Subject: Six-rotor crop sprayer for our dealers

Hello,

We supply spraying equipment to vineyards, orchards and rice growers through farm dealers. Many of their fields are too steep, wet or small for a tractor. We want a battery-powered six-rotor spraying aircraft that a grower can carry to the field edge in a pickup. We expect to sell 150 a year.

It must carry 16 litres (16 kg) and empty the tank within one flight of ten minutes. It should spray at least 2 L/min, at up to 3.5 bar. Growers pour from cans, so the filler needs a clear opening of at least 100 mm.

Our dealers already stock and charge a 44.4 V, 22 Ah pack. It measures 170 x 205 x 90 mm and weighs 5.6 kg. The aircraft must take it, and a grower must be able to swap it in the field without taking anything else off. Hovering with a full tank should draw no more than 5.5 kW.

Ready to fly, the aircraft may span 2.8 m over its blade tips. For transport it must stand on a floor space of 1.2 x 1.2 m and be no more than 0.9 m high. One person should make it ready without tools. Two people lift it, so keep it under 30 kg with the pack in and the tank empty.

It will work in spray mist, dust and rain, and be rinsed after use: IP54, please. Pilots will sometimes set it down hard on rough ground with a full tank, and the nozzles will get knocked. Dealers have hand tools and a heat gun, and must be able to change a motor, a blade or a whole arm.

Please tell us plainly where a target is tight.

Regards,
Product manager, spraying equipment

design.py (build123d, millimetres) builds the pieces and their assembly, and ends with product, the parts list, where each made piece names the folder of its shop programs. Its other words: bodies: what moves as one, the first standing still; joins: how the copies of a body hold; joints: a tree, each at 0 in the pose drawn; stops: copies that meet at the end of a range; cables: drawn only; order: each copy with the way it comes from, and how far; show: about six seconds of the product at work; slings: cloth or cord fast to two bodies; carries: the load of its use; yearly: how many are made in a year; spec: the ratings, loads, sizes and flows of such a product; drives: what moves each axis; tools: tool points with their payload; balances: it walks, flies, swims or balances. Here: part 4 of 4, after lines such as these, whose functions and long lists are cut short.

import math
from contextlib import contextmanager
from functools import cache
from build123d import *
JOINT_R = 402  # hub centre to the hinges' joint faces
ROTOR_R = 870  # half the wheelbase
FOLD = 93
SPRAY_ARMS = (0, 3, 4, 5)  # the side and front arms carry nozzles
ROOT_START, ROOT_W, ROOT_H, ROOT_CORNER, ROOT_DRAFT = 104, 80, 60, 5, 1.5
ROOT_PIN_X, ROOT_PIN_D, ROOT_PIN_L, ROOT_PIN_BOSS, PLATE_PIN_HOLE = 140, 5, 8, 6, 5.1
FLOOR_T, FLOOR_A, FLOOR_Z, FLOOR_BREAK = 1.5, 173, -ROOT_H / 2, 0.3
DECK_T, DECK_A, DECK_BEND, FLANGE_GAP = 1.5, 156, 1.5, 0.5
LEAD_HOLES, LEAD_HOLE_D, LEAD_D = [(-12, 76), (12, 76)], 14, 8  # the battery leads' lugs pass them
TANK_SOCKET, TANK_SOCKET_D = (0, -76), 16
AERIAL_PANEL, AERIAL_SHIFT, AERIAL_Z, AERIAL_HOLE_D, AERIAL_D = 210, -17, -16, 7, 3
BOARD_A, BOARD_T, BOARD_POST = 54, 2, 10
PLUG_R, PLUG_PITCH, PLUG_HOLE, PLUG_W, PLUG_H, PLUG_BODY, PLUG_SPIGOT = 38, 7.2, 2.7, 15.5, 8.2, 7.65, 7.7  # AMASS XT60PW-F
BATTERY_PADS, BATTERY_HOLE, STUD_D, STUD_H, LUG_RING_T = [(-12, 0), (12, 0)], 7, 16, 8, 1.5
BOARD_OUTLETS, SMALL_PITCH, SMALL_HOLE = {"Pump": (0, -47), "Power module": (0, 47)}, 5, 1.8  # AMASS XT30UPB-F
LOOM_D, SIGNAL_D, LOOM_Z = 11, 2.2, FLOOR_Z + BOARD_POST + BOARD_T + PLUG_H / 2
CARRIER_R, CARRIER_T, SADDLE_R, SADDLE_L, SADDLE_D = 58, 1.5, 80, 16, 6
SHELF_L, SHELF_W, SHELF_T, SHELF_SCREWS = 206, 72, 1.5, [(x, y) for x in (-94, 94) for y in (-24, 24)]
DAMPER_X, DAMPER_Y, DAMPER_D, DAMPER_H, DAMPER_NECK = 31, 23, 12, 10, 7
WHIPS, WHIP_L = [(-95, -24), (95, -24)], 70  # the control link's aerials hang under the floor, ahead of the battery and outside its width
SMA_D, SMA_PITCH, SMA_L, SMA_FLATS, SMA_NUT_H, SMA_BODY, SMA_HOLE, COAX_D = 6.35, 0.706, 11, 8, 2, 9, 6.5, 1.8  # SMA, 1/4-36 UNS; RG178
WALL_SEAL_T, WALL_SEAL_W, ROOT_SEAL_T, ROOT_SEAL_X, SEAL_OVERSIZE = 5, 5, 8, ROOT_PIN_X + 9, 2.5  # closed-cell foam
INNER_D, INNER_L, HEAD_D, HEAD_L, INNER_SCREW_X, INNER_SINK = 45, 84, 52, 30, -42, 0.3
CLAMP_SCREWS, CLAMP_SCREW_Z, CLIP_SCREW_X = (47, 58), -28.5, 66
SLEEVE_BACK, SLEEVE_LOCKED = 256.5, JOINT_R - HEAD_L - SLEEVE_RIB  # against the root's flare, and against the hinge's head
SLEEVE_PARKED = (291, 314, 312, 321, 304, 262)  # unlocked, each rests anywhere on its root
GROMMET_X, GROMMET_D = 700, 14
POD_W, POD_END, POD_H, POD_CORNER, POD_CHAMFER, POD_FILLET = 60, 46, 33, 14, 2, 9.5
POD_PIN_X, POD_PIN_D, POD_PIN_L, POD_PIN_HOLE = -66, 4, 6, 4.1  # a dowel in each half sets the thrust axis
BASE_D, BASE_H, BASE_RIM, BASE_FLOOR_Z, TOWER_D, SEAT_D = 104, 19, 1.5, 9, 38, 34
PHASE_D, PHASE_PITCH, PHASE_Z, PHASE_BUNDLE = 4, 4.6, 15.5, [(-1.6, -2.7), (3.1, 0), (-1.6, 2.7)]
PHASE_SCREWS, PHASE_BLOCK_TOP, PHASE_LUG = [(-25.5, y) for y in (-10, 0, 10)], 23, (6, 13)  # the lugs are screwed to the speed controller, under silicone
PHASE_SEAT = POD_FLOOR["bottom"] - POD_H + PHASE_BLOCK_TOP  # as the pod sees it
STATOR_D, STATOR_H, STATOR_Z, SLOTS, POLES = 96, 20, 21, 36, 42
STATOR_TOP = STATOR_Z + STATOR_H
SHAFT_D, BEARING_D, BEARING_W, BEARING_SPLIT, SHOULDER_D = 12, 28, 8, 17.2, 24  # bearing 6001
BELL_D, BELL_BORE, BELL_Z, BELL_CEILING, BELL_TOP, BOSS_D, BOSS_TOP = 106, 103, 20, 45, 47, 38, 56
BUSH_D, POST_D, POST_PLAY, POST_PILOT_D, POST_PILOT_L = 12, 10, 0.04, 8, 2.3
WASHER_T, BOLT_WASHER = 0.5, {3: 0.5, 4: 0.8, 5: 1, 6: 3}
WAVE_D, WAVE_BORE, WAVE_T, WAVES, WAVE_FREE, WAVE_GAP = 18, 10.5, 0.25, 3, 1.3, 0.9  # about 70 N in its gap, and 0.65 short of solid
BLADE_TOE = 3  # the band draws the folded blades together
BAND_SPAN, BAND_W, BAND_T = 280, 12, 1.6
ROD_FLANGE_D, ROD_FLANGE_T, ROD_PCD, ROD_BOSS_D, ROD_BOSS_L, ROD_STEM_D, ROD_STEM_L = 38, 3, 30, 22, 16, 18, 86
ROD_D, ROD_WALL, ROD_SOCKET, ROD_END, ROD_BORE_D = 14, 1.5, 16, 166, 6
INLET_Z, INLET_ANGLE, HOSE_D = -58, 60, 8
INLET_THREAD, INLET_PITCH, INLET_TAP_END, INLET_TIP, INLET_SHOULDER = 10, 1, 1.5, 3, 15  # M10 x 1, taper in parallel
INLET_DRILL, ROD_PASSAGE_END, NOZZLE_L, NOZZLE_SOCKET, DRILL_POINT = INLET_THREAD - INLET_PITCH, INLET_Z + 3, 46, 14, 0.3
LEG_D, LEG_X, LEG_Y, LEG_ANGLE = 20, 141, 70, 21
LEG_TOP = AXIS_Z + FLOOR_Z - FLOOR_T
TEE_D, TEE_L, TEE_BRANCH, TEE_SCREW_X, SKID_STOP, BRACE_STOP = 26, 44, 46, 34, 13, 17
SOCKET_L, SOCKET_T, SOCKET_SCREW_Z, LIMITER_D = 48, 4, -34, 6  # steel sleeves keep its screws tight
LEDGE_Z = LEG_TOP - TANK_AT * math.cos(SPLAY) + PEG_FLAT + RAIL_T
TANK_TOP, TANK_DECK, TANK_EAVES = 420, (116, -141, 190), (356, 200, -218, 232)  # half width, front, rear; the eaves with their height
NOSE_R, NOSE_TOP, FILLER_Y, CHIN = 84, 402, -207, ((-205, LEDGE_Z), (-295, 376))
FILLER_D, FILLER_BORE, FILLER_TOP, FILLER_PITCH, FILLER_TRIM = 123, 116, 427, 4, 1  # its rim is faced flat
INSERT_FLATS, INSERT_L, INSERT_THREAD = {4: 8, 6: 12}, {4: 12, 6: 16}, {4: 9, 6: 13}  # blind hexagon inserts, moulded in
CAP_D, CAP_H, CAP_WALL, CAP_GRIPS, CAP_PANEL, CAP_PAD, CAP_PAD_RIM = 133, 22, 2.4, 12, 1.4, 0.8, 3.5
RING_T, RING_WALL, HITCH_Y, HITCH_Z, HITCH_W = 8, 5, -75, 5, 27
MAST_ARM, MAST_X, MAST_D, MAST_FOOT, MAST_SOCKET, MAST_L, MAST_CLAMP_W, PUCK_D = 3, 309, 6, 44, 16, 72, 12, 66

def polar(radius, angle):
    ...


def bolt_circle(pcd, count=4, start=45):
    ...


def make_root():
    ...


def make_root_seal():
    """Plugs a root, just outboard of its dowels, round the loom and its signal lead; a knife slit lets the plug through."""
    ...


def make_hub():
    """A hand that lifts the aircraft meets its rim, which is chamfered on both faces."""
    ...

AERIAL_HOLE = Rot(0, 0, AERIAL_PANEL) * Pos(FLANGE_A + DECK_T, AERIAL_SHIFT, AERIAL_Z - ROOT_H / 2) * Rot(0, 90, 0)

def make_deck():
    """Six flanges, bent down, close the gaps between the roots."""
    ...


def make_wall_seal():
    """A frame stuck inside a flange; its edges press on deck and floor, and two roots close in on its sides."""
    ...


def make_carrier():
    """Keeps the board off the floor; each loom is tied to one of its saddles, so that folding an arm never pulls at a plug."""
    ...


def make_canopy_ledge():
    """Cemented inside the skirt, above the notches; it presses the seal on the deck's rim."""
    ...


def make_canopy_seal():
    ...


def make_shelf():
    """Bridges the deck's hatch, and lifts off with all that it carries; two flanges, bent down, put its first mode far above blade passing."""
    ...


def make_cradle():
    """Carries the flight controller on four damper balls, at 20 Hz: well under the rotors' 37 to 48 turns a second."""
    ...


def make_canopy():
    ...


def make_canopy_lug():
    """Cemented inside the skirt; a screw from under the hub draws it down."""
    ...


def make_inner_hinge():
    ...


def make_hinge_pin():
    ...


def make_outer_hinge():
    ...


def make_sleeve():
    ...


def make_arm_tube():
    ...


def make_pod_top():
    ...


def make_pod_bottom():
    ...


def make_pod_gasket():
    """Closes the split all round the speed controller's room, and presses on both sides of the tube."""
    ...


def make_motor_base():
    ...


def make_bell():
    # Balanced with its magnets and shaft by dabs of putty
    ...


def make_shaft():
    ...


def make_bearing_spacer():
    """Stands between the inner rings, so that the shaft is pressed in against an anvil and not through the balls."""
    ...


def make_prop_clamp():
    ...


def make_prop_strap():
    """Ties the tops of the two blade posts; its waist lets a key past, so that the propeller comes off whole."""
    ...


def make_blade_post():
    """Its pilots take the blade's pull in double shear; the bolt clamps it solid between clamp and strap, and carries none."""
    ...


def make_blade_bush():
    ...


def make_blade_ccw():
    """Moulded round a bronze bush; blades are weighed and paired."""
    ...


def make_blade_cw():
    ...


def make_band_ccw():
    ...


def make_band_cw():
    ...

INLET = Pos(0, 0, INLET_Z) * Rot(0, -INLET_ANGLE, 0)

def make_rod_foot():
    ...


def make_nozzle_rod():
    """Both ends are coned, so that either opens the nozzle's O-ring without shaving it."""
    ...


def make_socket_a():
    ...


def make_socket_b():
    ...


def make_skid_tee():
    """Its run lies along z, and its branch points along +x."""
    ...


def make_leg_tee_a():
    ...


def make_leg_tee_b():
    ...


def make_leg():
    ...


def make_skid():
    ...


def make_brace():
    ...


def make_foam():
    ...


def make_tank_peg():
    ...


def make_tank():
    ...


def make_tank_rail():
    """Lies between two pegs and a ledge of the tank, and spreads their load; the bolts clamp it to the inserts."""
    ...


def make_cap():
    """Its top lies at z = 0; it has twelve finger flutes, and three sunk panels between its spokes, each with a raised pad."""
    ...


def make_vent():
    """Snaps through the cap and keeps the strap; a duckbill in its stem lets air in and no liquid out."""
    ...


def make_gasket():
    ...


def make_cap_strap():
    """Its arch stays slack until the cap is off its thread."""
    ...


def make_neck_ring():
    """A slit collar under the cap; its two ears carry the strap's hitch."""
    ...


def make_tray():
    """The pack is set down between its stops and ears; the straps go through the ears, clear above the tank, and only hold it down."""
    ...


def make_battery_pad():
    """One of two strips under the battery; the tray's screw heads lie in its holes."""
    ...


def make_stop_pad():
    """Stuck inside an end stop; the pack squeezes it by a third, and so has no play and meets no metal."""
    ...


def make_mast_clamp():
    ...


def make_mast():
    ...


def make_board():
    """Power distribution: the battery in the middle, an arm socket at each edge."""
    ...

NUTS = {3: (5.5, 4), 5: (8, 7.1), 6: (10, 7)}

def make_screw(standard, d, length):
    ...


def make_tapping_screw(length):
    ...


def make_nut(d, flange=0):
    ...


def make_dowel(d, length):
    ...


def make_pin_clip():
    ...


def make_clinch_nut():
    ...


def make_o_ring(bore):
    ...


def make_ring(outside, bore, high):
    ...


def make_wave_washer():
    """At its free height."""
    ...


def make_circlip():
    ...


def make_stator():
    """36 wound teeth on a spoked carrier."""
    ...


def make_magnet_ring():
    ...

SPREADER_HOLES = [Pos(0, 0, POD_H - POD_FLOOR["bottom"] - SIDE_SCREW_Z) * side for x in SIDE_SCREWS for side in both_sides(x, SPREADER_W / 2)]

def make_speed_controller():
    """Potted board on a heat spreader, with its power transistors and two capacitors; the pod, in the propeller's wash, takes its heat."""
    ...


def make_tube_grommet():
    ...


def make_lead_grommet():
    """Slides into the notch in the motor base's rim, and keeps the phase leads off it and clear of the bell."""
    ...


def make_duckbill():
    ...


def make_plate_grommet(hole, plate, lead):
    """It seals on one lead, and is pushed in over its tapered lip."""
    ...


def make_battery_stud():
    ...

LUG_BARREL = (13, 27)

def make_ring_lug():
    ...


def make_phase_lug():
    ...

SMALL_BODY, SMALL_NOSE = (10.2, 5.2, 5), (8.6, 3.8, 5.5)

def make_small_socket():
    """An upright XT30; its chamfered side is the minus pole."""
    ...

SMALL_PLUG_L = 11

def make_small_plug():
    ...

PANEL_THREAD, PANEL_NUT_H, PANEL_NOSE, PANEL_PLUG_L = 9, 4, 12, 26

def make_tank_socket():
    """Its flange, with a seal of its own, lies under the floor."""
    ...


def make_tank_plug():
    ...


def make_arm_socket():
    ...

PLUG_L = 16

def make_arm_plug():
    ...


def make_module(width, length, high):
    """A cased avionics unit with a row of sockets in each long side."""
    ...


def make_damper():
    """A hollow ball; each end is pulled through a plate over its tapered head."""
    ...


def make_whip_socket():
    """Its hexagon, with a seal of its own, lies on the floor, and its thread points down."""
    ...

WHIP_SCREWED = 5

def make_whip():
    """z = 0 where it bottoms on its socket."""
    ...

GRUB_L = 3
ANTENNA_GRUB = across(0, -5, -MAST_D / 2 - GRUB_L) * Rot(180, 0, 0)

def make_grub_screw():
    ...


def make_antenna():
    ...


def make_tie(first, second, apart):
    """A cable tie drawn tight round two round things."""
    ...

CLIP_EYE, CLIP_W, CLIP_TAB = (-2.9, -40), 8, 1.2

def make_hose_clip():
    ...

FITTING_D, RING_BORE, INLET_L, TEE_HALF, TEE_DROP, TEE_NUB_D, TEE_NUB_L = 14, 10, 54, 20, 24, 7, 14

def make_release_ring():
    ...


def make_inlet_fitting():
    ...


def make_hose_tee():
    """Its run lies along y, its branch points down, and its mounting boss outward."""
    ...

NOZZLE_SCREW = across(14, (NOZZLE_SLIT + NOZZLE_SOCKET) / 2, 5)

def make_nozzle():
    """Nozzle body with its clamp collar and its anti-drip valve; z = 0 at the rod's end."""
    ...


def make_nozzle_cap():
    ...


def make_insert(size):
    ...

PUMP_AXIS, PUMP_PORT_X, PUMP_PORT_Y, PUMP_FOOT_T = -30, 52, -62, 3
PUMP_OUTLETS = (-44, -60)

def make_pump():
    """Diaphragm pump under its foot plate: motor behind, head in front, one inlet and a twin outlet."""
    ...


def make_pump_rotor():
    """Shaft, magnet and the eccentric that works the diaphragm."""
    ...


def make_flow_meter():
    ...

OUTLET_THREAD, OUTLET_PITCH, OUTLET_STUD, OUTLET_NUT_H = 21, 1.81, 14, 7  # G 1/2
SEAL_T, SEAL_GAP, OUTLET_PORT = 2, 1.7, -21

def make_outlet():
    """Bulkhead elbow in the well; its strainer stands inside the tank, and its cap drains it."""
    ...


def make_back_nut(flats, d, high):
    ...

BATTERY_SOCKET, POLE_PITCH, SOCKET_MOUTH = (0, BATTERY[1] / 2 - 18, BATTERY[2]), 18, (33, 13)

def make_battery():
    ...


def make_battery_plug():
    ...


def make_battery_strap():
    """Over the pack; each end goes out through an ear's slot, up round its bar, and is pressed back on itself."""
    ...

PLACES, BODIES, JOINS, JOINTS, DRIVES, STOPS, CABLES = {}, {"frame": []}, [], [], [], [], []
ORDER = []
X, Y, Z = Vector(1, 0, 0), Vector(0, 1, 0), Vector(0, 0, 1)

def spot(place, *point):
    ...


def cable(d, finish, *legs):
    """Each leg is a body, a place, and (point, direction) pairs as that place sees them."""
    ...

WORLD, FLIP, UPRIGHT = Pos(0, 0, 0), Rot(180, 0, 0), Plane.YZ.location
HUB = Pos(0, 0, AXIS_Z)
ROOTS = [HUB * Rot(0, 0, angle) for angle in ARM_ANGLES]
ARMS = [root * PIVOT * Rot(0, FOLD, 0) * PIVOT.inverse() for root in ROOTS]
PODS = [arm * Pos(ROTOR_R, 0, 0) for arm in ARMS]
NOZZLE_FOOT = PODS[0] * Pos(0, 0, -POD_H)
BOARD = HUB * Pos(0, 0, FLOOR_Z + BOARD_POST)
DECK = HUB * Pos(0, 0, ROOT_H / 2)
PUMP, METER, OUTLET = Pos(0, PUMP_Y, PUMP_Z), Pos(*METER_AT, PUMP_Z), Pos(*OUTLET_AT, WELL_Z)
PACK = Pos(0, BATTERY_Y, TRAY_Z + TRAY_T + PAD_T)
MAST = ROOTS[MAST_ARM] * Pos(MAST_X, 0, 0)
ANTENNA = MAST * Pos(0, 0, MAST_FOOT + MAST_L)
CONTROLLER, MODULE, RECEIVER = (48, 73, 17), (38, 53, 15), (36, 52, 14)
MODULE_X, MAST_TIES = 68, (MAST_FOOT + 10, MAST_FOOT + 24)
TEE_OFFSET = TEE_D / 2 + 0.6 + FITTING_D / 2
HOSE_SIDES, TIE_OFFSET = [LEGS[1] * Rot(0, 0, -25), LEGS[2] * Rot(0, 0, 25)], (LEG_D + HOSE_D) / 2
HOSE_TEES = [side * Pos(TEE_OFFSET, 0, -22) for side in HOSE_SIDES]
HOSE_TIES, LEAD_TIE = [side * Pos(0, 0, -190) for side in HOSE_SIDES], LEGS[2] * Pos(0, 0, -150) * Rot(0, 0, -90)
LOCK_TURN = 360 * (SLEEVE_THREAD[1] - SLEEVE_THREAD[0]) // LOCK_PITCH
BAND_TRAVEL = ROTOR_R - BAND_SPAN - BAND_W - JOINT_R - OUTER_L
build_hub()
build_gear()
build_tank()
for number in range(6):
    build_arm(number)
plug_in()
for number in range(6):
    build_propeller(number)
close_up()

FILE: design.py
# Rails
#   44.4 V, 146 A hovering with a full tank and 366 A at most: battery with its own fuse, anti-spark plug (the main switch), two 6 AWG leads, ring lugs, board.
#     Six arm sockets, 24 A each hovering and 60 A at the motors' peak: looms of two 10 AWG cores to the 80 A speed controllers, three phase leads on to each stator.
#     Pump outlet, through the tank plug: the 60 W pump with its own driver.  Module outlet: the power module.  Each has a 3 A fuse that breaks 1500 A.
#   5 V, 3 A, from the power module: flight controller, and through it receiver, satellite antenna and flow meter.
# Signals, all at the flight controller: a twisted pair to each speed controller, pump speed, flow meter pulses, antenna, receiver.
#   The receiver takes the better of two aerials under the floor, each on a 50 ohm coaxial lead.
# A lost link brings it home; the pilot's switch disarms the six controllers; pulling the battery plug cuts everything.
SHELF_Z = ROOT_H / 2 + DECK_T + SHELF_T
SOCKET_Z, SOCKET_PITCH, MODULE_SOCKET_Z = SHELF_Z + DAMPER_H + SHELF_T + CONTROLLER[2] / 2, CONTROLLER[1] / 5, SHELF_Z + MODULE[2] / 2


def lay_arm_cables(k):
    """They are as long as the folded arm needs; opened, their 35 mm to spare lie in the root."""
    root, place, pod, arm = ROOTS[k], ARMS[k], PODS[k], f"arm {k + 1}"
    plug, behind_seal = (PLUG_R + PLUG_BODY + PLUG_L, 0, LOOM_Z), ROOT_SEAL_X + ROOT_SEAL_T
    cable(LOOM_D, "black fabric",
          ("frame", root, (plug, X), ((behind_seal, 0, LOOM_Z), X), ((225, 0, -2), X), ((300, 0, 2), X), ((JOINT_R - 30, 0, 9), X)),
          (arm, place, ((JOINT_R + 15, 0, 9), X), ((560, 0, -2), X)),
          (arm, pod, ((-110, 0, -8), X), ((-30, 0, -10), X)))
    east, north, side = (1 if k in (0, 1, 5) else -1), (1 if k in (1, 2, 3) else -1), CONTROLLER[0] / 2
    row, turn, dive = (0.5, (40, 26), (48, 54)) if k in (0, 3) else (1.5, (34, 36), (36, 56))  # over the shelf's edge, and down the hatch
    cable(SIGNAL_D, "black rubber",
          ("frame", HUB, ((east * side, north * row * SOCKET_PITCH, SOCKET_Z), (east, 0, 0)), ((east * turn[0], north * turn[1], SOCKET_Z), (0, north, 0)),
           ((east * dive[0], north * dive[1], 26), (0.3 * east, 0.3 * north, -1))),
          ("frame", root, *[((x, 0, LOOM_Z + (LOOM_D + SIGNAL_D) / 2 + 0.2), X) for x in (ROOT_START, behind_seal)], ((225, -8, 5), X), ((300, -8, 2), X),
           ((JOINT_R - 28, -8, 7), X)),
          (arm, place, ((JOINT_R + 13, -8, 7), X), ((560, -8, -2), X)),
          (arm, pod, ((-110, -8, -8), X), ((-30, -8, -10), X)))
    for phase, (dx, dy), (lug_x, lug_y) in zip((-1, 0, 1), PHASE_BUNDLE, PHASE_SCREWS):
        y, out = PHASE_PITCH * phase, GROMMET_X - ROTOR_R
        cable(PHASE_D, "black rubber",
              (arm, pod, ((lug_x + PHASE_LUG[1], lug_y, PHASE_SEAT + PHASE_D / 2 + 0.5), X), ((1, 0.8 * lug_y, 7), Z), ((-13, 0.6 * lug_y, 18), -X),
               ((-44, y, 10), -X), ((out + 20, dy, 0), -X), ((out + dx, dy, 20), Z), ((out + 22, y, 41), X),
               ((-BASE_D / 2 - 3, y, POD_H + PHASE_Z), X), ((-42, y, POD_H + STATOR_Z - 4.5), (1, 0, 0.25))))


def lay_hose(k):
    """Its sag under the root is taken up when the arm opens."""
    root, place, arm = ROOTS[k], ARMS[k], f"arm {k + 1}"
    tee, end = {0: (HOSE_TEES[0], 1), 3: (HOSE_TEES[1], -1), 4: (HOSE_TEES[1], 1), 5: (HOSE_TEES[0], -1)}[k]
    side_sag = [((208, 18 * end, -55), (0.3, 0.9 * end, -0.5)), ((256, 74 * end, -94), X), ((320, 18 * end, -46), (1, -0.6 * end, 0.15))]
    front_sag = [((192, -14 * end, -130), (1, 0.6 * end, -0.3)), ((268, 0, -92), (1, 0, 0.9)), ((328, 0, -48), X)]
    cable(HOSE_D, "clear green plastic",
          ("frame", tee, ((0, end * (TEE_HALF + 5), 0), (0, end, 0))),
          ("frame", root, *(side_sag if k in (0, 3) else front_sag)),
          (arm, place, ((JOINT_R + CLIP_SCREW_X, *CLIP_EYE), X), ((ROTOR_R - BAND_SPAN, 0, -28), X)),
          (arm, PODS[k] * Pos(0, 0, -POD_H) * INLET, ((0, 0, INLET_L + 5), -Z)))


def lay_frame_cables():
    board_top, pair = BOARD * Pos(0, 0, BOARD_T), ("red rubber", "black rubber")
    for (x, y), finish in zip(LEAD_HOLES, pair):
        pole, lug_z = math.copysign(POLE_PITCH / 2, x), STUD_H + LEAD_D / 2 + 1
        cable(LEAD_D, finish, ("frame", PACK * Pos(*BATTERY_SOCKET), ((pole, 0, -10), Z), ((pole, 0, 20), Z), ((pole, -40, 58), -Y)),
              ("frame", HUB, ((x, 112, -70), -Y), ((x, y, FLOOR_Z - FLOOR_T - 2), Z), ((x, y, FLOOR_Z + 1), Z)),
              ("frame", board_top, ((x, y - 26, lug_z), -Y), ((x, LUG_BARREL[1], lug_z), -Y)))
    poles, plug_top = (SMALL_PITCH / 2, -SMALL_PITCH / 2), SMALL_BODY[2] + SMALL_PLUG_L
    for x, finish in zip(poles, pair):
        cable(2.5, finish, ("frame", board_top * Pos(*BOARD_OUTLETS["Power module"]), ((x, 0, plug_top), Z)),
              ("frame", HUB, ((30, 52 - x, 14), (1, 0, 0.5)), ((54 + x / 2, 52 - x / 2, 31), (0.4, 0, 1)), ((MODULE_X + x, MODULE[1] / 2, MODULE_SOCKET_Z), -Y)))
    socket = Pos(*TANK_SOCKET, LEG_TOP)
    for x, finish in zip(poles, pair):
        cable(2.5, finish, ("frame", board_top * Pos(*BOARD_OUTLETS["Pump"]), ((x, 0, plug_top), Z), ((x, -13, plug_top + 13), -Y)),
              ("frame", socket, ((x, 2.5, PANEL_THREAD), -Z)))
    for x in poles:
        cable(SIGNAL_D, "black rubber", ("frame", HUB, ((2 * x, -CONTROLLER[1] / 2, SOCKET_Z), -Y), ((x, -78, 14), -Z)),
              ("frame", socket, ((x, -2.5, PANEL_THREAD), -Z)))

    def down_the_leg(x, y):
        """From the tank plug through the tie on the left front leg, and in under the tank; x, y is the lead's place in the bundle."""
        return [("frame", socket, ((x, y, -PANEL_PLUG_L), -Z)), ("frame", HUB, ((-40, -66 + x, -88 + y), (-1, 0.1, -0.3))),
                ("frame", LEAD_TIE, ((TIE_OFFSET + x, y, 0), -Z), ((22 + x, y, -150), -Z)), ("frame", WORLD, ((-190, -30 + x, 260 + y), (1, 0.3, -0.8)))]
    for x, finish in zip((-1.3, 1.3), pair):
        cable(2.5, finish, *down_the_leg(x, 1.5), ("frame", PUMP, ((-70, 32 + 3 * x, PUMP_AXIS), X), ((-25, 32 + 3 * x, PUMP_AXIS), X)))
    for x, end in ((-1.3, ("frame", PUMP, ((-70, 12, PUMP_AXIS), X), ((-25, 12, PUMP_AXIS), X))),
                   (1.3, ("frame", METER, ((-130, 0, -14), X), ((-17, 0, -14), X)))):
        cable(SIGNAL_D, "black rubber", *down_the_leg(x, -1.5), end)
    for east, size in ((1, MODULE), (-1, RECEIVER)):
        cable(3, "black rubber", ("frame", HUB, *[((east * x, east * SOCKET_PITCH / 2, z), (-east, 0, 0))
                                                  for x, z in ((MODULE_X - size[0] / 2, MODULE_SOCKET_Z), (CONTROLLER[0] / 2, SOCKET_Z))]))
    left, right = [((x, y, FLOOR_Z + SMA_BODY), Z) for x, y in WHIPS]  # in under the deck's rim, and up through the hatch
    for run, x in (([left, ((-76, -48, 8), (0.7, -0.5, 0.6)), ((-60, -53, 31), (0, 0.1, 1))], -MODULE_X),
                   ([right, ((70, -44, 8), (-1, -0.3, 0.1)), ((-20, -48, 10), -X), ((-50, -50, 30), (-0.3, 0, 1))], 10 - MODULE_X)):
        cable(COAX_D, "black rubber", ("frame", HUB, *run, ((x, -RECEIVER[1] / 2, MODULE_SOCKET_Z), Y)))
    cable(AERIAL_D, "black rubber", ("frame", ANTENNA, ((11, 8, -8), -Z)),
          ("frame", MAST, *[((*polar(4.6, 36), z), -Z) for z in MAST_TIES[::-1]], ((4, 15, 28), (-0.1, 0.7, -1)), ((-8, 28, 2), (-0.4, 0.2, -1))),
          ("frame", ROOTS[MAST_ARM], ((245, 34, -60), (-1, 0.2, 0))),
          ("frame", HUB * Rot(0, 0, AERIAL_PANEL), ((186, AERIAL_SHIFT, -27), -X), ((171, AERIAL_SHIFT, -24.5), (-1, 0, 0.7))),
          ("frame", DECK * AERIAL_HOLE, ((0, 0, 0), -Z), ((0, 0, -10), -Z)), ("frame", HUB * Rot(0, 0, AERIAL_PANEL), ((95, 0, 4), (-1, 0, 0.3))),
          ("frame", HUB, ((-38, -56, 30), (0.5, -0.2, 1)), ((-16, -CONTROLLER[1] / 2, SOCKET_Z), Y)))
    knot, way = Pos(-68, -149, TANK_TOP - 3), (0.3, -0.6, -0.1)  # a cord from under the cap, knotted at its free end
    cable(1.5, "black fabric", ("frame", knot, ((0, 0, 0), way)), ("frame", WORLD, ((-55.5, FILLER_Y + 32, NOSE_TOP + RING_T - 3), (0.3, -0.5, -1))))
    cable(3.5, "black fabric", ("frame", knot, (tuple(-4 * k for k in way), way), ((0, 0, 0), way)))


def lay_plumbing():
    cable(12, "clear plastic", ("frame", OUTLET, ((16, 0, OUTLET_PORT), X), ((42, 11, OUTLET_PORT + 5), (1, 1, 0.2))), ("frame", METER, ((0, -26, PUMP_AXIS), Y)))
    cable(12, "clear plastic", ("frame", METER, ((0, 26, PUMP_AXIS), Y)), ("frame", PUMP, ((PUMP_PORT_X, PUMP_PORT_Y, PUMP_AXIS), Y)))
    for x, tee, tie, east in zip(PUMP_OUTLETS, HOSE_TEES, HOSE_TIES, (1, -1)):
        under = [((0, -125, 196), X)] if east > 0 else []
        cable(HOSE_D, "clear plastic", ("frame", PUMP, ((x, PUMP_PORT_Y, PUMP_AXIS), -Y)),
              ("frame", WORLD, *under, ((east * 170, -105, 240), (east, 0, 0.8)), ((east * 236, -100, 335), Z)),
              ("frame", tie, ((TIE_OFFSET, 0, 0), Z)), ("frame", tee, ((0, 0, -TEE_DROP - 5), Z), ((0, 0, 4 - TEE_DROP), Z)))


for number in range(6):
    lay_arm_cables(number)
for number in SPRAY_ARMS:
    lay_hose(number)
lay_frame_cables()
lay_plumbing()

if __name__ == "__main__":
    assembly = Compound(children=[
        *[at * make_hub() for at in PLACES["Hub"]],  # Hub
        *[at * make_root() for at in PLACES["Arm root"]],  # Arm root
        *[at * make_root_seal() for at in PLACES["Root seal"]],  # Root seal
        *[at * make_deck() for at in PLACES["Deck"]],  # Deck
        *[at * make_wall_seal() for at in PLACES["Wall seal"]],  # Wall seal
        *[at * make_shelf() for at in PLACES["Avionics shelf"]],  # Avionics shelf
        *[at * make_cradle() for at in PLACES["Controller cradle"]],  # Controller cradle
        *[at * make_canopy() for at in PLACES["Canopy"]],  # Canopy
        *[at * make_canopy_lug() for at in PLACES["Canopy lug"]],  # Canopy lug
        *[at * make_canopy_ledge() for at in PLACES["Canopy ledge"]],  # Canopy ledge
        *[at * make_canopy_seal() for at in PLACES["Canopy seal"]],  # Canopy seal
        *[at * make_board() for at in PLACES["Distribution board"]],  # Distribution board
        *[at * make_carrier() for at in PLACES["Board carrier"]],  # Board carrier
        *[at * make_inner_hinge() for at in PLACES["Inner hinge"]],  # Inner hinge
        *[at * make_outer_hinge() for at in PLACES["Outer hinge"]],  # Outer hinge
        *[at * make_hinge_pin() for at in PLACES["Hinge pin"]],  # Hinge pin
        *[at * make_sleeve() for at in PLACES["Lock sleeve"]],  # Lock sleeve
        *[at * make_arm_tube() for at in PLACES["Arm tube"]],  # Arm tube
        *[at * make_pod_top() for at in PLACES["Pod top"]],  # Pod top
        *[at * make_pod_bottom() for at in PLACES["Pod bottom"]],  # Pod bottom
        *[at * make_pod_gasket() for at in PLACES["Pod gasket"]],  # Pod gasket
        *[at * make_motor_base() for at in PLACES["Motor base"]],  # Motor base
        *[at * make_bell() for at in PLACES["Motor bell"]],  # Motor bell
        *[at * make_shaft() for at in PLACES["Motor shaft"]],  # Motor shaft
        *[at * make_bearing_spacer() for at in PLACES["Bearing spacer"]],  # Bearing spacer
        *[at * make_prop_clamp() for at in PLACES["Propeller clamp"]],  # Propeller clamp
        *[at * make_prop_strap() for at in PLACES["Propeller strap"]],  # Propeller strap
        *[at * make_blade_post() for at in PLACES["Blade post"]],  # Blade post
        *[at * make_blade_bush() for at in PLACES["Blade bush"]],  # Blade bush
        *[at * make_blade_ccw() for at in PLACES["Blade CCW"]],  # Blade CCW
        *[at * make_blade_cw() for at in PLACES["Blade CW"]],  # Blade CW
        *[at * make_rod_foot() for at in PLACES["Rod foot"]],  # Rod foot
        *[at * make_nozzle_rod() for at in PLACES["Nozzle rod"]],  # Nozzle rod
        *[at * make_socket_a() for at in PLACES["Leg socket A"]],  # Leg socket A
        *[at * make_socket_b() for at in PLACES["Leg socket B"]],  # Leg socket B
        *[at * make_leg() for at in PLACES["Leg"]],  # Leg
        *[at * make_leg_tee_a() for at in PLACES["Leg tee A"]],  # Leg tee A
        *[at * make_leg_tee_b() for at in PLACES["Leg tee B"]],  # Leg tee B
        *[at * make_brace() for at in PLACES["Cross brace"]],  # Cross brace
        *[at * make_skid() for at in PLACES["Skid"]],  # Skid
        *[at * make_skid_tee() for at in PLACES["Skid tee"]],  # Skid tee
        *[at * make_foam() for at in PLACES["Foam sleeve"]],  # Foam sleeve
        *[at * make_tank_peg() for at in PLACES["Tank peg"]],  # Tank peg
        *[at * make_tank() for at in PLACES["Tank"]],  # Tank
        *[at * make_tank_rail() for at in PLACES["Tank rail"]],  # Tank rail
        *[at * make_cap() for at in PLACES["Filler cap"]],  # Filler cap
        *[at * make_gasket() for at in PLACES["Cap gasket"]],  # Cap gasket
        *[at * make_vent() for at in PLACES["Vent"]],  # Vent
        *[at * make_cap_strap() for at in PLACES["Cap strap"]],  # Cap strap
        *[at * make_neck_ring() for at in PLACES["Neck ring"]],  # Neck ring
        *[at * make_tray() for at in PLACES["Battery tray"]],  # Battery tray
        *[at * make_battery_pad() for at in PLACES["Battery pad"]],  # Battery pad
        *[at * make_stop_pad() for at in PLACES["Stop pad"]],  # Stop pad
        *[at * make_mast_clamp() for at in PLACES["Mast clamp"]],  # Mast clamp
        *[at * make_mast() for at in PLACES["Mast"]],  # Mast
        *[at * make_stator() for at in PLACES["Stator"]],  # Stator
        *[at * make_magnet_ring() for at in PLACES["Magnet ring"]],  # Magnet ring
        *[at * make_ring(BEARING_D, BEARING_SPLIT, BEARING_W) for at in PLACES["Bearing outer ring"]],  # Bearing outer ring
        *[at * make_ring(BEARING_SPLIT - 0.08, SHAFT_D, BEARING_W) for at in PLACES["Bearing inner ring"]],  # Bearing inner ring
        *[at * make_ring(16, SHAFT_D + 0.1, BELL_CEILING - STATOR_TOP) for at in PLACES["Rotor spacer"]],  # Rotor spacer
        *[at * make_circlip() for at in PLACES["Circlip"]],  # Circlip
        *[at * make_pin_clip() for at in PLACES["Pin clip"]],  # Pin clip
        *[at * make_speed_controller() for at in PLACES["Speed controller"]],  # Speed controller
        *[at * make_ring(20, POST_D + 0.2, WASHER_T) for at in PLACES["Blade washer"]],  # Blade washer
        *[at * make_wave_washer() for at in PLACES["Wave washer"]],  # Wave washer
        *[at * make_screw("ISO4762", 5, 25) for at in PLACES["Blade bolt"]],  # Blade bolt
        *[at * make_nut(5, flange=11.8) for at in PLACES["Blade nut"]],  # Blade nut
        *[at * make_ring(10, 5.3, BOLT_WASHER[5]) for at in PLACES["Bolt washer"]],  # Bolt washer
        *[at * make_clinch_nut() for at in PLACES["Clinch nut"]],  # Clinch nut
        *[at * make_ring(9, 4.3, BOLT_WASHER[4]) for at in PLACES["Root washer"]],  # Root washer
        *[at * make_ring(9, 4.3, BOLT_WASHER[4]) for at in PLACES["Tray washer"]],  # Tray washer
        *[at * make_ring(17, 6.4, BOLT_WASHER[6]) for at in PLACES["Tank washer"]],  # Tank washer
        *[at * make_ring(7, 3.2, BOLT_WASHER[3]) for at in PLACES["Clip washer"]],  # Clip washer
        *[at * make_ring(LIMITER_D, 4.3, SOCKET_T) for at in PLACES["Limiter"]],  # Limiter

        *[at * make_o_ring(HEAD_D) for at in PLACES["Sleeve O-ring"]],  # Sleeve O-ring
        *[at * make_o_ring(ROD_D) for at in PLACES["Nozzle O-ring"]],  # Nozzle O-ring
        *[at * make_duckbill() for at in PLACES["Vent valve"]],  # Vent valve
        *[at * make_lead_grommet() for at in PLACES["Lead grommet"]],  # Lead grommet
        *[at * make_band_ccw() for at in PLACES["Rubber band CCW"]],  # Rubber band CCW
        *[at * make_band_cw() for at in PLACES["Rubber band CW"]],  # Rubber band CW
        *[at * make_tube_grommet() for at in PLACES["Tube grommet"]],  # Tube grommet
        *[at * make_plate_grommet(LEAD_HOLE_D, FLOOR_T, LEAD_D) for at in PLACES["Floor grommet"]],  # Floor grommet
        *[at * make_plate_grommet(AERIAL_HOLE_D, DECK_T, AERIAL_D) for at in PLACES["Aerial grommet"]],  # Aerial grommet
        *[at * make_arm_socket() for at in PLACES["Arm socket"]],  # Arm socket
        *[at * make_arm_plug() for at in PLACES["Arm plug"]],  # Arm plug
        *[at * make_battery_stud() for at in PLACES["Battery stud"]],  # Battery stud
        *[at * make_ring_lug() for at in PLACES["Ring lug"]],  # Ring lug
        *[at * make_phase_lug() for at in PLACES["Phase lug"]],  # Phase lug
        *[at * make_small_socket() for at in PLACES["Small socket"]],  # Small socket
        *[at * make_small_plug() for at in PLACES["Small plug"]],  # Small plug
        *[at * make_tank_socket() for at in PLACES["Tank socket"]],  # Tank socket
        *[at * make_back_nut(19, TANK_SOCKET_D, PANEL_NUT_H) for at in PLACES["Socket nut"]],  # Socket nut
        *[at * make_tank_plug() for at in PLACES["Tank plug"]],  # Tank plug
        *[at * make_module(*CONTROLLER) for at in PLACES["Flight controller"]],  # Flight controller
        *[at * make_module(*MODULE) for at in PLACES["Power module"]],  # Power module
        *[at * make_module(*RECEIVER) for at in PLACES["Receiver"]],  # Receiver
        *[at * make_damper() for at in PLACES["Damper ball"]],  # Damper ball
        *[at * make_whip_socket() for at in PLACES["Aerial socket"]],  # Aerial socket
        *[at * make_back_nut(SMA_FLATS, SMA_D, SMA_NUT_H) for at in PLACES["Aerial nut"]],  # Aerial nut
        *[at * make_whip() for at in PLACES["Link aerial"]],  # Link aerial
        *[at * make_antenna() for at in PLACES["Satellite antenna"]],  # Satellite antenna
        *[at * make_grub_screw() for at in PLACES["Antenna screw"]],  # Antenna screw
        *[at * make_battery() for at in PLACES["Battery"]],  # Battery
        *[at * make_battery_plug() for at in PLACES["Battery plug"]],  # Battery plug
        *[at * make_battery_strap() for at in PLACES["Battery strap"]],  # Battery strap
        *[at * make_pump() for at in PLACES["Pump"]],  # Pump
        *[at * make_pump_rotor() for at in PLACES["Pump rotor"]],  # Pump rotor
        *[at * make_flow_meter() for at in PLACES["Flow meter"]],  # Flow meter
        *[at * make_outlet() for at in PLACES["Outlet"]],  # Outlet
        *[at * make_back_nut(27, OUTLET_THREAD, OUTLET_NUT_H) for at in PLACES["Outlet nut"]],  # Outlet nut
        *[at * make_ring(34, OUTLET_THREAD, SEAL_T) for at in PLACES["Outlet seal"]],  # Outlet seal
        *[at * make_hose_tee() for at in PLACES["Hose tee"]],  # Hose tee
        *[at * make_inlet_fitting() for at in PLACES["Inlet fitting"]],  # Inlet fitting
        *[at * make_release_ring() for at in PLACES["Release ring"]],  # Release ring
        *[at * make_nozzle() for at in PLACES["Nozzle"]],  # Nozzle
        *[at * make_nozzle_cap() for at in PLACES["Nozzle cap"]],  # Nozzle cap
        *[at * make_hose_clip() for at in PLACES["Hose clip"]],  # Hose clip
        *[at * make_tie(TEE_D + 0.6, FITTING_D, TEE_OFFSET) for at in PLACES["Leg tie"]],  # Leg tie
        *[at * make_tie(LEG_D, HOSE_D, TIE_OFFSET) for at in PLACES["Hose tie"]],  # Hose tie
        *[at * make_tie(MAST_D, 3.4, 4.6) for at in PLACES["Mast tie"]],  # Mast tie
        *[at * make_tie(LOOM_D, SADDLE_D, (LOOM_D + SADDLE_D) / 2) for at in PLACES["Loom tie"]],  # Loom tie
        *[at * make_insert(4) for at in PLACES["Tank insert M4"]],  # Tank insert M4
        *[at * make_insert(6) for at in PLACES["Tank insert M6"]],  # Tank insert M6
        *[at * make_dowel(POD_PIN_D, POD_PIN_L) for at in PLACES["Pod dowel"]],  # Pod dowel
        *[at * make_dowel(ROOT_PIN_D, ROOT_PIN_L) for at in PLACES["Root dowel"]],  # Root dowel
        *[at * make_tapping_screw(13) for at in PLACES["Leg tee screw"]],  # Leg tee screw
        *[at * make_tapping_screw(19) for at in PLACES["Ring screw"]],  # Ring screw
        *[at * make_screw("ISO7380", 3, 20) for at in PLACES["Board screw"]],  # Board screw
        *[at * make_nut(3) for at in PLACES["Small nut"]],  # Small nut
        *[at * make_nut(6) for at in PLACES["Stud nut"]],  # Stud nut
        *[at * make_screw("ISO7380", 3, 6) for at in PLACES["Shelf screw"]],  # Shelf screw
        *[at * make_screw("ISO7380", 4, 10) for at in PLACES["Root screw"]],  # Root screw
        *[at * make_screw("ISO4762", 4, 14) for at in PLACES["Socket bolt"]],  # Socket bolt
        *[at * make_screw("ISO4762", 3, 16) for at in PLACES["Mast screw"]],  # Mast screw
        *[at * make_screw("ISO10642", 3, 10) for at in PLACES["Inner hinge screw"]],  # Inner hinge screw
        *[at * make_screw("ISO4762", 3, 35) for at in PLACES["Gear bolt"]],  # Gear bolt
        *[at * make_screw("ISO4762", 4, 10) for at in PLACES["Pump screw"]],  # Pump screw
        *[at * make_screw("ISO7380", 4, 10) for at in PLACES["Tray screw"]],  # Tray screw
        *[at * make_screw("ISO4762", 6, 25) for at in PLACES["Tank bolt"]],  # Tank bolt
        *[at * make_screw("ISO4762", 3, 35) for at in PLACES["Hitch screw"]],  # Hitch screw
        *[at * make_screw("ISO4762", 3, 14) for at in PLACES["Clamp screw"]],  # Clamp screw
        *[at * make_screw("ISO7380", 3, 8) for at in PLACES["Clip screw"]],  # Clip screw
        *[at * make_screw("ISO7380", 3, 5) for at in PLACES["Tube screw"]],  # Tube screw
        *[at * make_screw("ISO4762", 4, 12) for at in PLACES["Motor screw"]],  # Motor screw
        *[at * make_screw("ISO4762", 3, 12) for at in PLACES["Rod screw"]],  # Rod screw
        *[at * make_screw("ISO4762", 3, 8) for at in PLACES["Controller screw"]],  # Controller screw
        *[at * make_screw("ISO7380", 3, 6) for at in PLACES["Side screw"]],  # Side screw
        *[at * make_screw("ISO7380", 3, 6) for at in PLACES["Phase screw"]],  # Phase screw
        *[at * make_screw("ISO4762", 4, 16) for at in PLACES["Pod screw"]],  # Pod screw
        *[at * make_screw("ISO4762", 4, 14) for at in PLACES["Propeller screw"]],  # Propeller screw
        *[at * make_screw("ISO4762", 3, 12) for at in PLACES["Canopy screw"]],  # Canopy screw
        *[at * make_screw("ISO4762", 3, 10) for at in PLACES["Nozzle screw"]],  # Nozzle screw
    ])

ANODISED, NYLON, BLACK, FOAM = "black anodised", "#262425 plastic", "#1c1c1e plastic", "#2b2b2d rubber"
AL, HARD_AL, SHEET_AL, GF = "aluminium 6061-T6", "aluminium 7075-T6", "aluminium 5052-H32", "PA6-GF30"


def made(folder, material, finish, **more):
    return {"folder": folder, "material": material, "finish": finish, **more}


def bought(name, finish, grams=None, **more):
    return {"bought": name, "finish": finish, **({"grams": grams} if grams else {}), **more}


def thread(male, d, pitch, start, end):
    return {"male": male, "d": d, "pitch": pitch, "from": list(start), "to": list(end)}


def insert_threads(size, pitch):
    return [thread(False, size, pitch, (0, 0, 0), (0, 0, -INSERT_THREAD[size]))]


def each(prefix, value, suffix=""):
    return {f"{prefix} {k + 1}{suffix}": value(k) if callable(value) else value for k in range(6)}


STEEL, SEALED_BEARING = "stainless steel", "ball bearing 6001-2RS C4, 12 x 28 x 8, with two rubber lip seals"
product = {
    "name": "BP-X9 HEX agricultural spraying hexacopter",
    "yearly": 150,
    "pieces": {
        "Hub": made("hub", AL, ANODISED),
        "Arm root": made("arm_root", "aluminium A356", "#332e31 paint"),
        "Root seal": made("root_seal", "foam", FOAM),
        "Deck": made("deck", SHEET_AL, ANODISED),
        "Wall seal": made("wall_seal", "foam", FOAM),
        "Avionics shelf": made("avionics_shelf", SHEET_AL, ANODISED),
        "Controller cradle": made("controller_cradle", AL, ANODISED),
        "Canopy": made("canopy", "ASA", "white plastic"),
        "Canopy lug": made("canopy_lug", "ASA", "white plastic"),
        "Canopy ledge": made("canopy_ledge", "ASA", "white plastic"),
        "Canopy seal": made("canopy_seal", "foam", FOAM),
        "Distribution board": made("distribution_board", "FR4", "green plastic"),
        "Board carrier": made("board_carrier", "PA12", BLACK),
        "Inner hinge": made("inner_hinge", HARD_AL, ANODISED),
        "Outer hinge": made("outer_hinge", HARD_AL, ANODISED),
        "Hinge pin": made("hinge_pin", "stainless steel 420", STEEL),
        "Lock sleeve": made("lock_sleeve", AL, ANODISED),
        "Arm tube": made("arm_tube", AL, ANODISED),
        "Pod top": made("pod_top", AL, ANODISED),
        "Pod bottom": made("pod_bottom", AL, ANODISED),
        "Pod gasket": made("pod_gasket", "foam", FOAM),
        "Motor base": made("motor_base", AL, ANODISED),
        "Motor bell": made("motor_bell", AL, ANODISED),
        "Motor shaft": made("motor_shaft", "stainless steel 303", STEEL),
        "Bearing spacer": made("bearing_spacer", AL, "aluminium"),
        "Propeller clamp": made("propeller_clamp", AL, ANODISED),
        "Propeller strap": made("propeller_strap", AL, ANODISED),
        "Blade post": made("blade_post", "stainless steel 303", STEEL),
        "Blade bush": made("blade_bush", "phosphor bronze", "bronze"),
        "Blade CCW": made("blade_ccw", GF, BLACK),
        "Blade CW": made("blade_cw", GF, BLACK),
        "Rod foot": made("rod_foot", AL, ANODISED),
        "Nozzle rod": made("nozzle_rod", AL, ANODISED),
        "Leg socket A": made("leg_socket_a", GF, NYLON),
        "Leg socket B": made("leg_socket_b", GF, NYLON),
        "Leg": made("leg", AL, ANODISED),
        "Leg tee A": made("leg_tee_a", GF, NYLON),
        "Leg tee B": made("leg_tee_b", GF, NYLON),
        "Cross brace": made("cross_brace", AL, ANODISED),
        "Skid": made("skid", AL, ANODISED),
        "Skid tee": made("skid_tee", GF, NYLON),
        "Foam sleeve": made("foam_sleeve", "foam", FOAM),
        "Tank peg": made("tank_peg", AL, ANODISED),
        "Tank": made("tank", "HDPE", "#d3d7dc plastic",
                     threads=[thread(True, FILLER_D, FILLER_PITCH, (0, FILLER_Y, FILLER_TOP), (0, FILLER_Y, FILLER_TOP - 16))]),
        "Tank rail": made("tank_rail", AL, ANODISED),
        "Filler cap": made("filler_cap", "PP", "#2e2e31 plastic", threads=[thread(False, FILLER_D, FILLER_PITCH, (0, 0, -CAP_H), (0, 0, -6))]),
        "Cap gasket": made("cap_gasket", "foam", FOAM),
        "Vent": made("vent", "acetal (POM)", "#2e2e31 plastic"),
        "Cap strap": made("cap_strap", "rubber EPDM", "black rubber"),
        "Neck ring": made("neck_ring", "PA12", BLACK),
        "Battery tray": made("battery_tray", SHEET_AL, ANODISED),
        "Battery pad": made("battery_pad", "foam", FOAM),
        "Stop pad": made("stop_pad", "foam", FOAM),
        "Mast clamp": made("mast_clamp", "PA12", BLACK),
        "Mast": made("mast", AL, ANODISED),
        "Stator": bought("frameless outrunner motor 9620, 100 rpm/V, 44.4 V 60 A", "copper", 450),
        "Magnet ring": bought("frameless outrunner motor 9620, 100 rpm/V, 44.4 V 60 A", "steel", 131),
        "Bearing outer ring": bought(SEALED_BEARING, "steel", 16),
        "Bearing inner ring": bought(SEALED_BEARING, "steel", 6),
        "Rotor spacer": bought("spacer ring 12 x 16 x 4", STEEL, 3),
        "Circlip": bought("stainless circlip DIN 471 12 x 1", STEEL, 0.5, material="stainless spring steel 301", flexible=True),
        "Pin clip": bought("DIN6799 4", STEEL),
        "Speed controller": bought("potted speed controller 44.4 V 80 A with screw terminals", "#1f3d2b plastic", 80,
                                   threads=[thread(False, 3, 0.5, (x, y, 0), (x, y, 8)) for x, y in bolt_circle(ROD_PCD)]
                                   + [thread(False, 3, 0.5, spot(at, 0, 0, 0), spot(at, 0, 0, -6)) for at in SPREADER_HOLES]
                                   + [thread(False, 3, 0.5, (x, y, PHASE_BLOCK_TOP), (x, y, PHASE_BLOCK_TOP - 7)) for x, y in PHASE_SCREWS]),
        "Blade washer": bought("acetal shim washer 10 x 20 x 0.5", "white plastic", 0.2, material="acetal (POM)"),
        "Wave washer": bought(f"wave spring washer {WAVE_BORE} x {WAVE_D} x {WAVE_T}, three waves, {WAVE_FREE} high when free", STEEL, 0.3,
                              material="stainless spring steel 301", flexible=True),
        "Blade bolt": bought("ISO4762 M5x25", STEEL),
        "Blade nut": bought("flanged lock nut DIN 6926 M5", STEEL, 1.9, threads=[thread(False, 5, 0.8, (0, 0, 0), (0, 0, NUTS[5][1]))]),
        "Bolt washer": bought("ISO7089 M5", STEEL),
        "Clinch nut": bought("CLINCH M3", STEEL),
        "Root washer": bought("ISO7089 M4", STEEL),
        "Tray washer": bought("ISO7089 M4", STEEL),
        "Tank washer": bought("heavy washer DIN 7349 M6, 6.4 x 17 x 3", STEEL, 4.6),
        "Clip washer": bought("ISO7089 M3", STEEL),
        "Limiter": bought("compression limiter 4.3 x 6 x 4", STEEL, 0.4),
        "Sleeve O-ring": bought("ORING 52x1.5", "black rubber", material="rubber NBR"),
        "Nozzle O-ring": bought("ORING 14x1.5", "black rubber", material="rubber FKM"),
        "Vent valve": bought("duckbill valve 6 mm", "black rubber", 0.2, material="rubber FKM"),
        "Lead grommet": bought("slide-in grommet for three 4 mm leads", "black rubber", 0.9, material="rubber"),
        "Rubber band CCW": bought("rubber band 12 x 1.6", "#d0a45a rubber", 6, material="rubber NR"),
        "Rubber band CW": bought("rubber band 12 x 1.6", "#d0a45a rubber", 6, material="rubber NR"),
        "Tube grommet": bought("grommet 14 for three 4 mm leads", "black rubber", 1.3, material="rubber"),
        "Floor grommet": bought("grommet 14 x 8", "black rubber", 0.9, material="rubber"),
        "Aerial grommet": bought("grommet 7 x 3", "black rubber", 0.3, material="rubber"),
        "Arm socket": bought("socket XT60PW-F 60 A", "yellow plastic", 4, material="brass"),
        "Arm plug": bought("plug XT60-M 60 A", "yellow plastic", 4),
        "Battery stud": bought("board terminal with M6 stud, 400 A peak", "tin", 16, material="brass",
                               threads=[thread(True, 6, 1, (0, 0, STUD_H), (0, 0, STUD_H + 10))]),
        "Ring lug": bought("tubular cable lug 16 mm2 x M6", "tin", 6, material="copper"),
        "Phase lug": bought("tubular cable lug 4 mm2 x M3", "tin", 1.5, material="copper"),
        "Small socket": bought("socket XT30UPB-F 15 A", "yellow plastic", 1, material="brass"),
        "Small plug": bought("plug XT30U-M 15 A", "yellow plastic", 1),
        "Tank socket": bought("sealed panel socket M16, 8 poles, 60 V 5 A, IP67", BLACK, 6,
                              threads=[thread(True, TANK_SOCKET_D, 1, (0, 0, 0), (0, 0, PANEL_THREAD))]),
        "Socket nut": bought("panel nut M16 x 1", BLACK, 0.6, material="PA6", threads=[thread(False, TANK_SOCKET_D, 1, (0, 0, 0), (0, 0, PANEL_NUT_H))]),
        "Tank plug": bought("sealed push-pull plug, 8 poles, 60 V 5 A, IP67", BLACK, 8),
        "Flight controller": bought("flight controller 5 V 3 W", "dark grey paint", 87),
        "Power module": bought("power module, 44.4 V to 5 V 3 A", "dark grey paint", 41),
        "Receiver": bought("radio receiver 2.4 GHz 5 V 1 W, two aerial ports", BLACK, 20),
        "Damper ball": bought("silicone damper ball 12 x 10, 0.4 N/mm", "#3a3a3c rubber", 0.9, material="silicone"),
        "Aerial socket": bought("sealed SMA bulkhead socket on an RG178 lead, IP67", "gold", 3, material="brass",
                                threads=[thread(True, SMA_D, SMA_PITCH, (0, 0, 0), (0, 0, -SMA_L))]),
        "Aerial nut": bought("SMA panel nut 1/4-36", "gold", 0.4, material="brass", threads=[thread(False, SMA_D, SMA_PITCH, (0, 0, 0), (0, 0, SMA_NUT_H))]),
        "Link aerial": bought("whip aerial 2.4 GHz 2 dBi with SMA plug, IP67", BLACK, 6, threads=[thread(False, SMA_D, SMA_PITCH, (0, 0, WHIP_SCREWED), (0, 0, 0))]),
        "Satellite antenna": bought("GNSS antenna with compass 5 V 0.5 W", "white plastic", 45,
                                    threads=[thread(False, 3, 0.5, spot(ANTENNA_GRUB, 0, 0, 0), spot(ANTENNA_GRUB, 0, 0, 0.1 - GRUB_L))]),
        "Antenna screw": bought("ISO4026 M3x3", STEEL),
        "Battery": bought("lithium-polymer battery 12S 44.4 V 22 Ah with fuse, protection and thermistor", "#2a2d33 plastic", 5600),
        "Battery plug": bought("anti-spark plug, two 10 mm poles, 200 A, 400 A peak", BLACK, 45),
        "Battery strap": bought("hook-and-loop strap 25 mm", "black fabric", 14, material="fabric"),
        "Pump": bought("brushless motor 44.4 V 60 W with 5 L/min diaphragm pump head, push-in ports", BLACK, 300),
        "Pump rotor": bought("brushless motor 44.4 V 60 W with 5 L/min diaphragm pump head, push-in ports", "steel", 90),
        "Flow meter": bought("turbine flow meter 5 V, 12 mm push-in", BLACK, 40),
        "Outlet": bought("tank outlet elbow G1/2 x 12 mm push-in, with strainer and drain cap", BLACK, 22, material="PP",
                         threads=[thread(True, OUTLET_THREAD, OUTLET_PITCH, (0, 0, 0), (0, 0, OUTLET_STUD))]),
        "Outlet nut": bought("back nut G1/2", BLACK, 2, material="PP", threads=[thread(False, OUTLET_THREAD, OUTLET_PITCH, (0, 0, 0), (0, 0, OUTLET_NUT_H))]),
        "Outlet seal": bought("flat seal 21 x 34 x 2", "black rubber", 1.3, material="rubber EPDM"),
        "Hose tee": bought("push-in tee 8 mm", BLACK, 10),
        "Inlet fitting": bought("push-in fitting 8 mm x M10 x 1 taper, with thread sealant", BLACK, 6,
                                threads=[thread(True, INLET_THREAD, INLET_PITCH, (0, 0, INLET_SHOULDER), (0, 0, INLET_TIP))]),
        "Release ring": bought("push-in collet 8 mm", "#4156c8 plastic", 0.7),
        "Nozzle": bought("fan nozzle 110-015 with anti-drip valve", BLACK, 26,
                         threads=[thread(False, 3, 0.5, spot(NOZZLE_SCREW, 0, 0, -5.5), spot(NOZZLE_SCREW, 0, 0, -10))]),
        "Nozzle cap": bought("fan nozzle 110-015 with anti-drip valve", "#12a06a plastic", 8),
        "Hose clip": bought("nylon hose clip 8 mm", BLACK, 0.6, material="PA6"),
        "Leg tie": bought("cable tie 3 x 150", BLACK, 0.5, material="PA6", flexible=True),
        "Hose tie": bought("cable tie 3 x 150", BLACK, 0.5, material="PA6", flexible=True),
        "Mast tie": bought("cable tie 3 x 60", BLACK, 0.2, material="PA6", flexible=True),
        "Loom tie": bought("cable tie 3 x 100", BLACK, 0.3, material="PA6", flexible=True),
        "Tank insert M4": bought("blind mould-in insert M4, hexagon 8 x 12", "aluminium", 1.2, material=AL, threads=insert_threads(4, 0.7)),
        "Tank insert M6": bought("blind mould-in insert M6, hexagon 12 x 16", "aluminium", 3.6, material=AL, threads=insert_threads(6, 1)),
        "Pod dowel": bought("ISO2338 4x6", STEEL),
        "Root dowel": bought("ISO2338 5x8", STEEL),
        "Leg tee screw": bought("TAPPING 2.9x13", STEEL),
        "Ring screw": bought("TAPPING 2.9x19", STEEL),
        "Board screw": bought("ISO7380 M3x20", STEEL),
        "Small nut": bought("ISO10511 M3", STEEL),
        "Stud nut": bought("ISO7040 M6", STEEL),
        "Shelf screw": bought("ISO7380 M3x6", STEEL),
        "Root screw": bought("ISO7380 M4x10", STEEL),
        "Socket bolt": bought("ISO4762 M4x14", STEEL),
        "Mast screw": bought("ISO4762 M3x16", STEEL),
        "Inner hinge screw": bought("ISO10642 M3x10", STEEL),
        "Gear bolt": bought("ISO4762 M3x35", STEEL),
        "Pump screw": bought("ISO4762 M4x10", STEEL),
        "Tray screw": bought("ISO7380 M4x10", STEEL),
        "Tank bolt": bought("ISO4762 M6x25", STEEL),
        "Hitch screw": bought("ISO4762 M3x35", STEEL),
        "Clamp screw": bought("ISO4762 M3x14", STEEL),
        "Clip screw": bought("ISO7380 M3x8", STEEL),
        "Tube screw": bought("ISO7380 M3x5", STEEL),
        "Motor screw": bought("ISO4762 M4x12", STEEL),
        "Rod screw": bought("ISO4762 M3x12", STEEL),
        "Controller screw": bought("ISO4762 M3x8", STEEL),
        "Side screw": bought("ISO7380 M3x6", STEEL),
        "Phase screw": bought("ISO7380 M3x6", STEEL),
        "Pod screw": bought("ISO4762 M4x16", STEEL),
        "Propeller screw": bought("ISO4762 M4x14", STEEL),
        "Canopy screw": bought("ISO4762 M3x12", STEEL),
        "Nozzle screw": bought("ISO4762 M3x10", STEEL),
    },
    "bodies": BODIES,
    "joins": JOINS,
    "joints": JOINTS,
    "stops": STOPS,
    "drives": DRIVES,
    "slings": [["Cap strap-1", "frame", "cap"]],
    "tools": [{"on": "Tank-1", "at": [0, 0, LEDGE_Z], "payload_kg": 16}],
    "carries": [{"on": ["Tank-1"], "newtons": 160}],
    "balances": True,
    "cables": CABLES,
    "order": ORDER,
    "show": [
        {"move": each("band", BAND_TRAVEL), "seconds": 0.6},
        {"move": each("fold", -FOLD), "seconds": 1.6},
        {"move": {**each("lock", lambda k: SLEEVE_LOCKED - SLEEVE_PARKED[k], ".slide"), **each("lock", LOCK_TURN, ".turn")}, "seconds": 0.9},
        {"move": {**each("blade", -90 - BLADE_TOE, "a"), **each("blade", 90 + BLADE_TOE, "b")}, "seconds": 0.9},
        {"move": {**each("rotor", lambda k: 1800 * (-1) ** k), "pump": 1800}, "seconds": 2.5, "steady": True},
    ],
    "spec": {"grams": 22500, "volts": 44.4, "watts": 5500, "ip": 54, "run_hours": 0.17,
             "flows": [{"of": "water", "bar": 3.5, "in": spot(NOZZLE_FOOT * INLET, 0, 0, INLET_L - 6),
                        "out": spot(NOZZLE_FOOT, 0, 0, NOZZLE_SOCKET - NOZZLE_L - ROD_END - 17), "bore": 1.5}]},
}
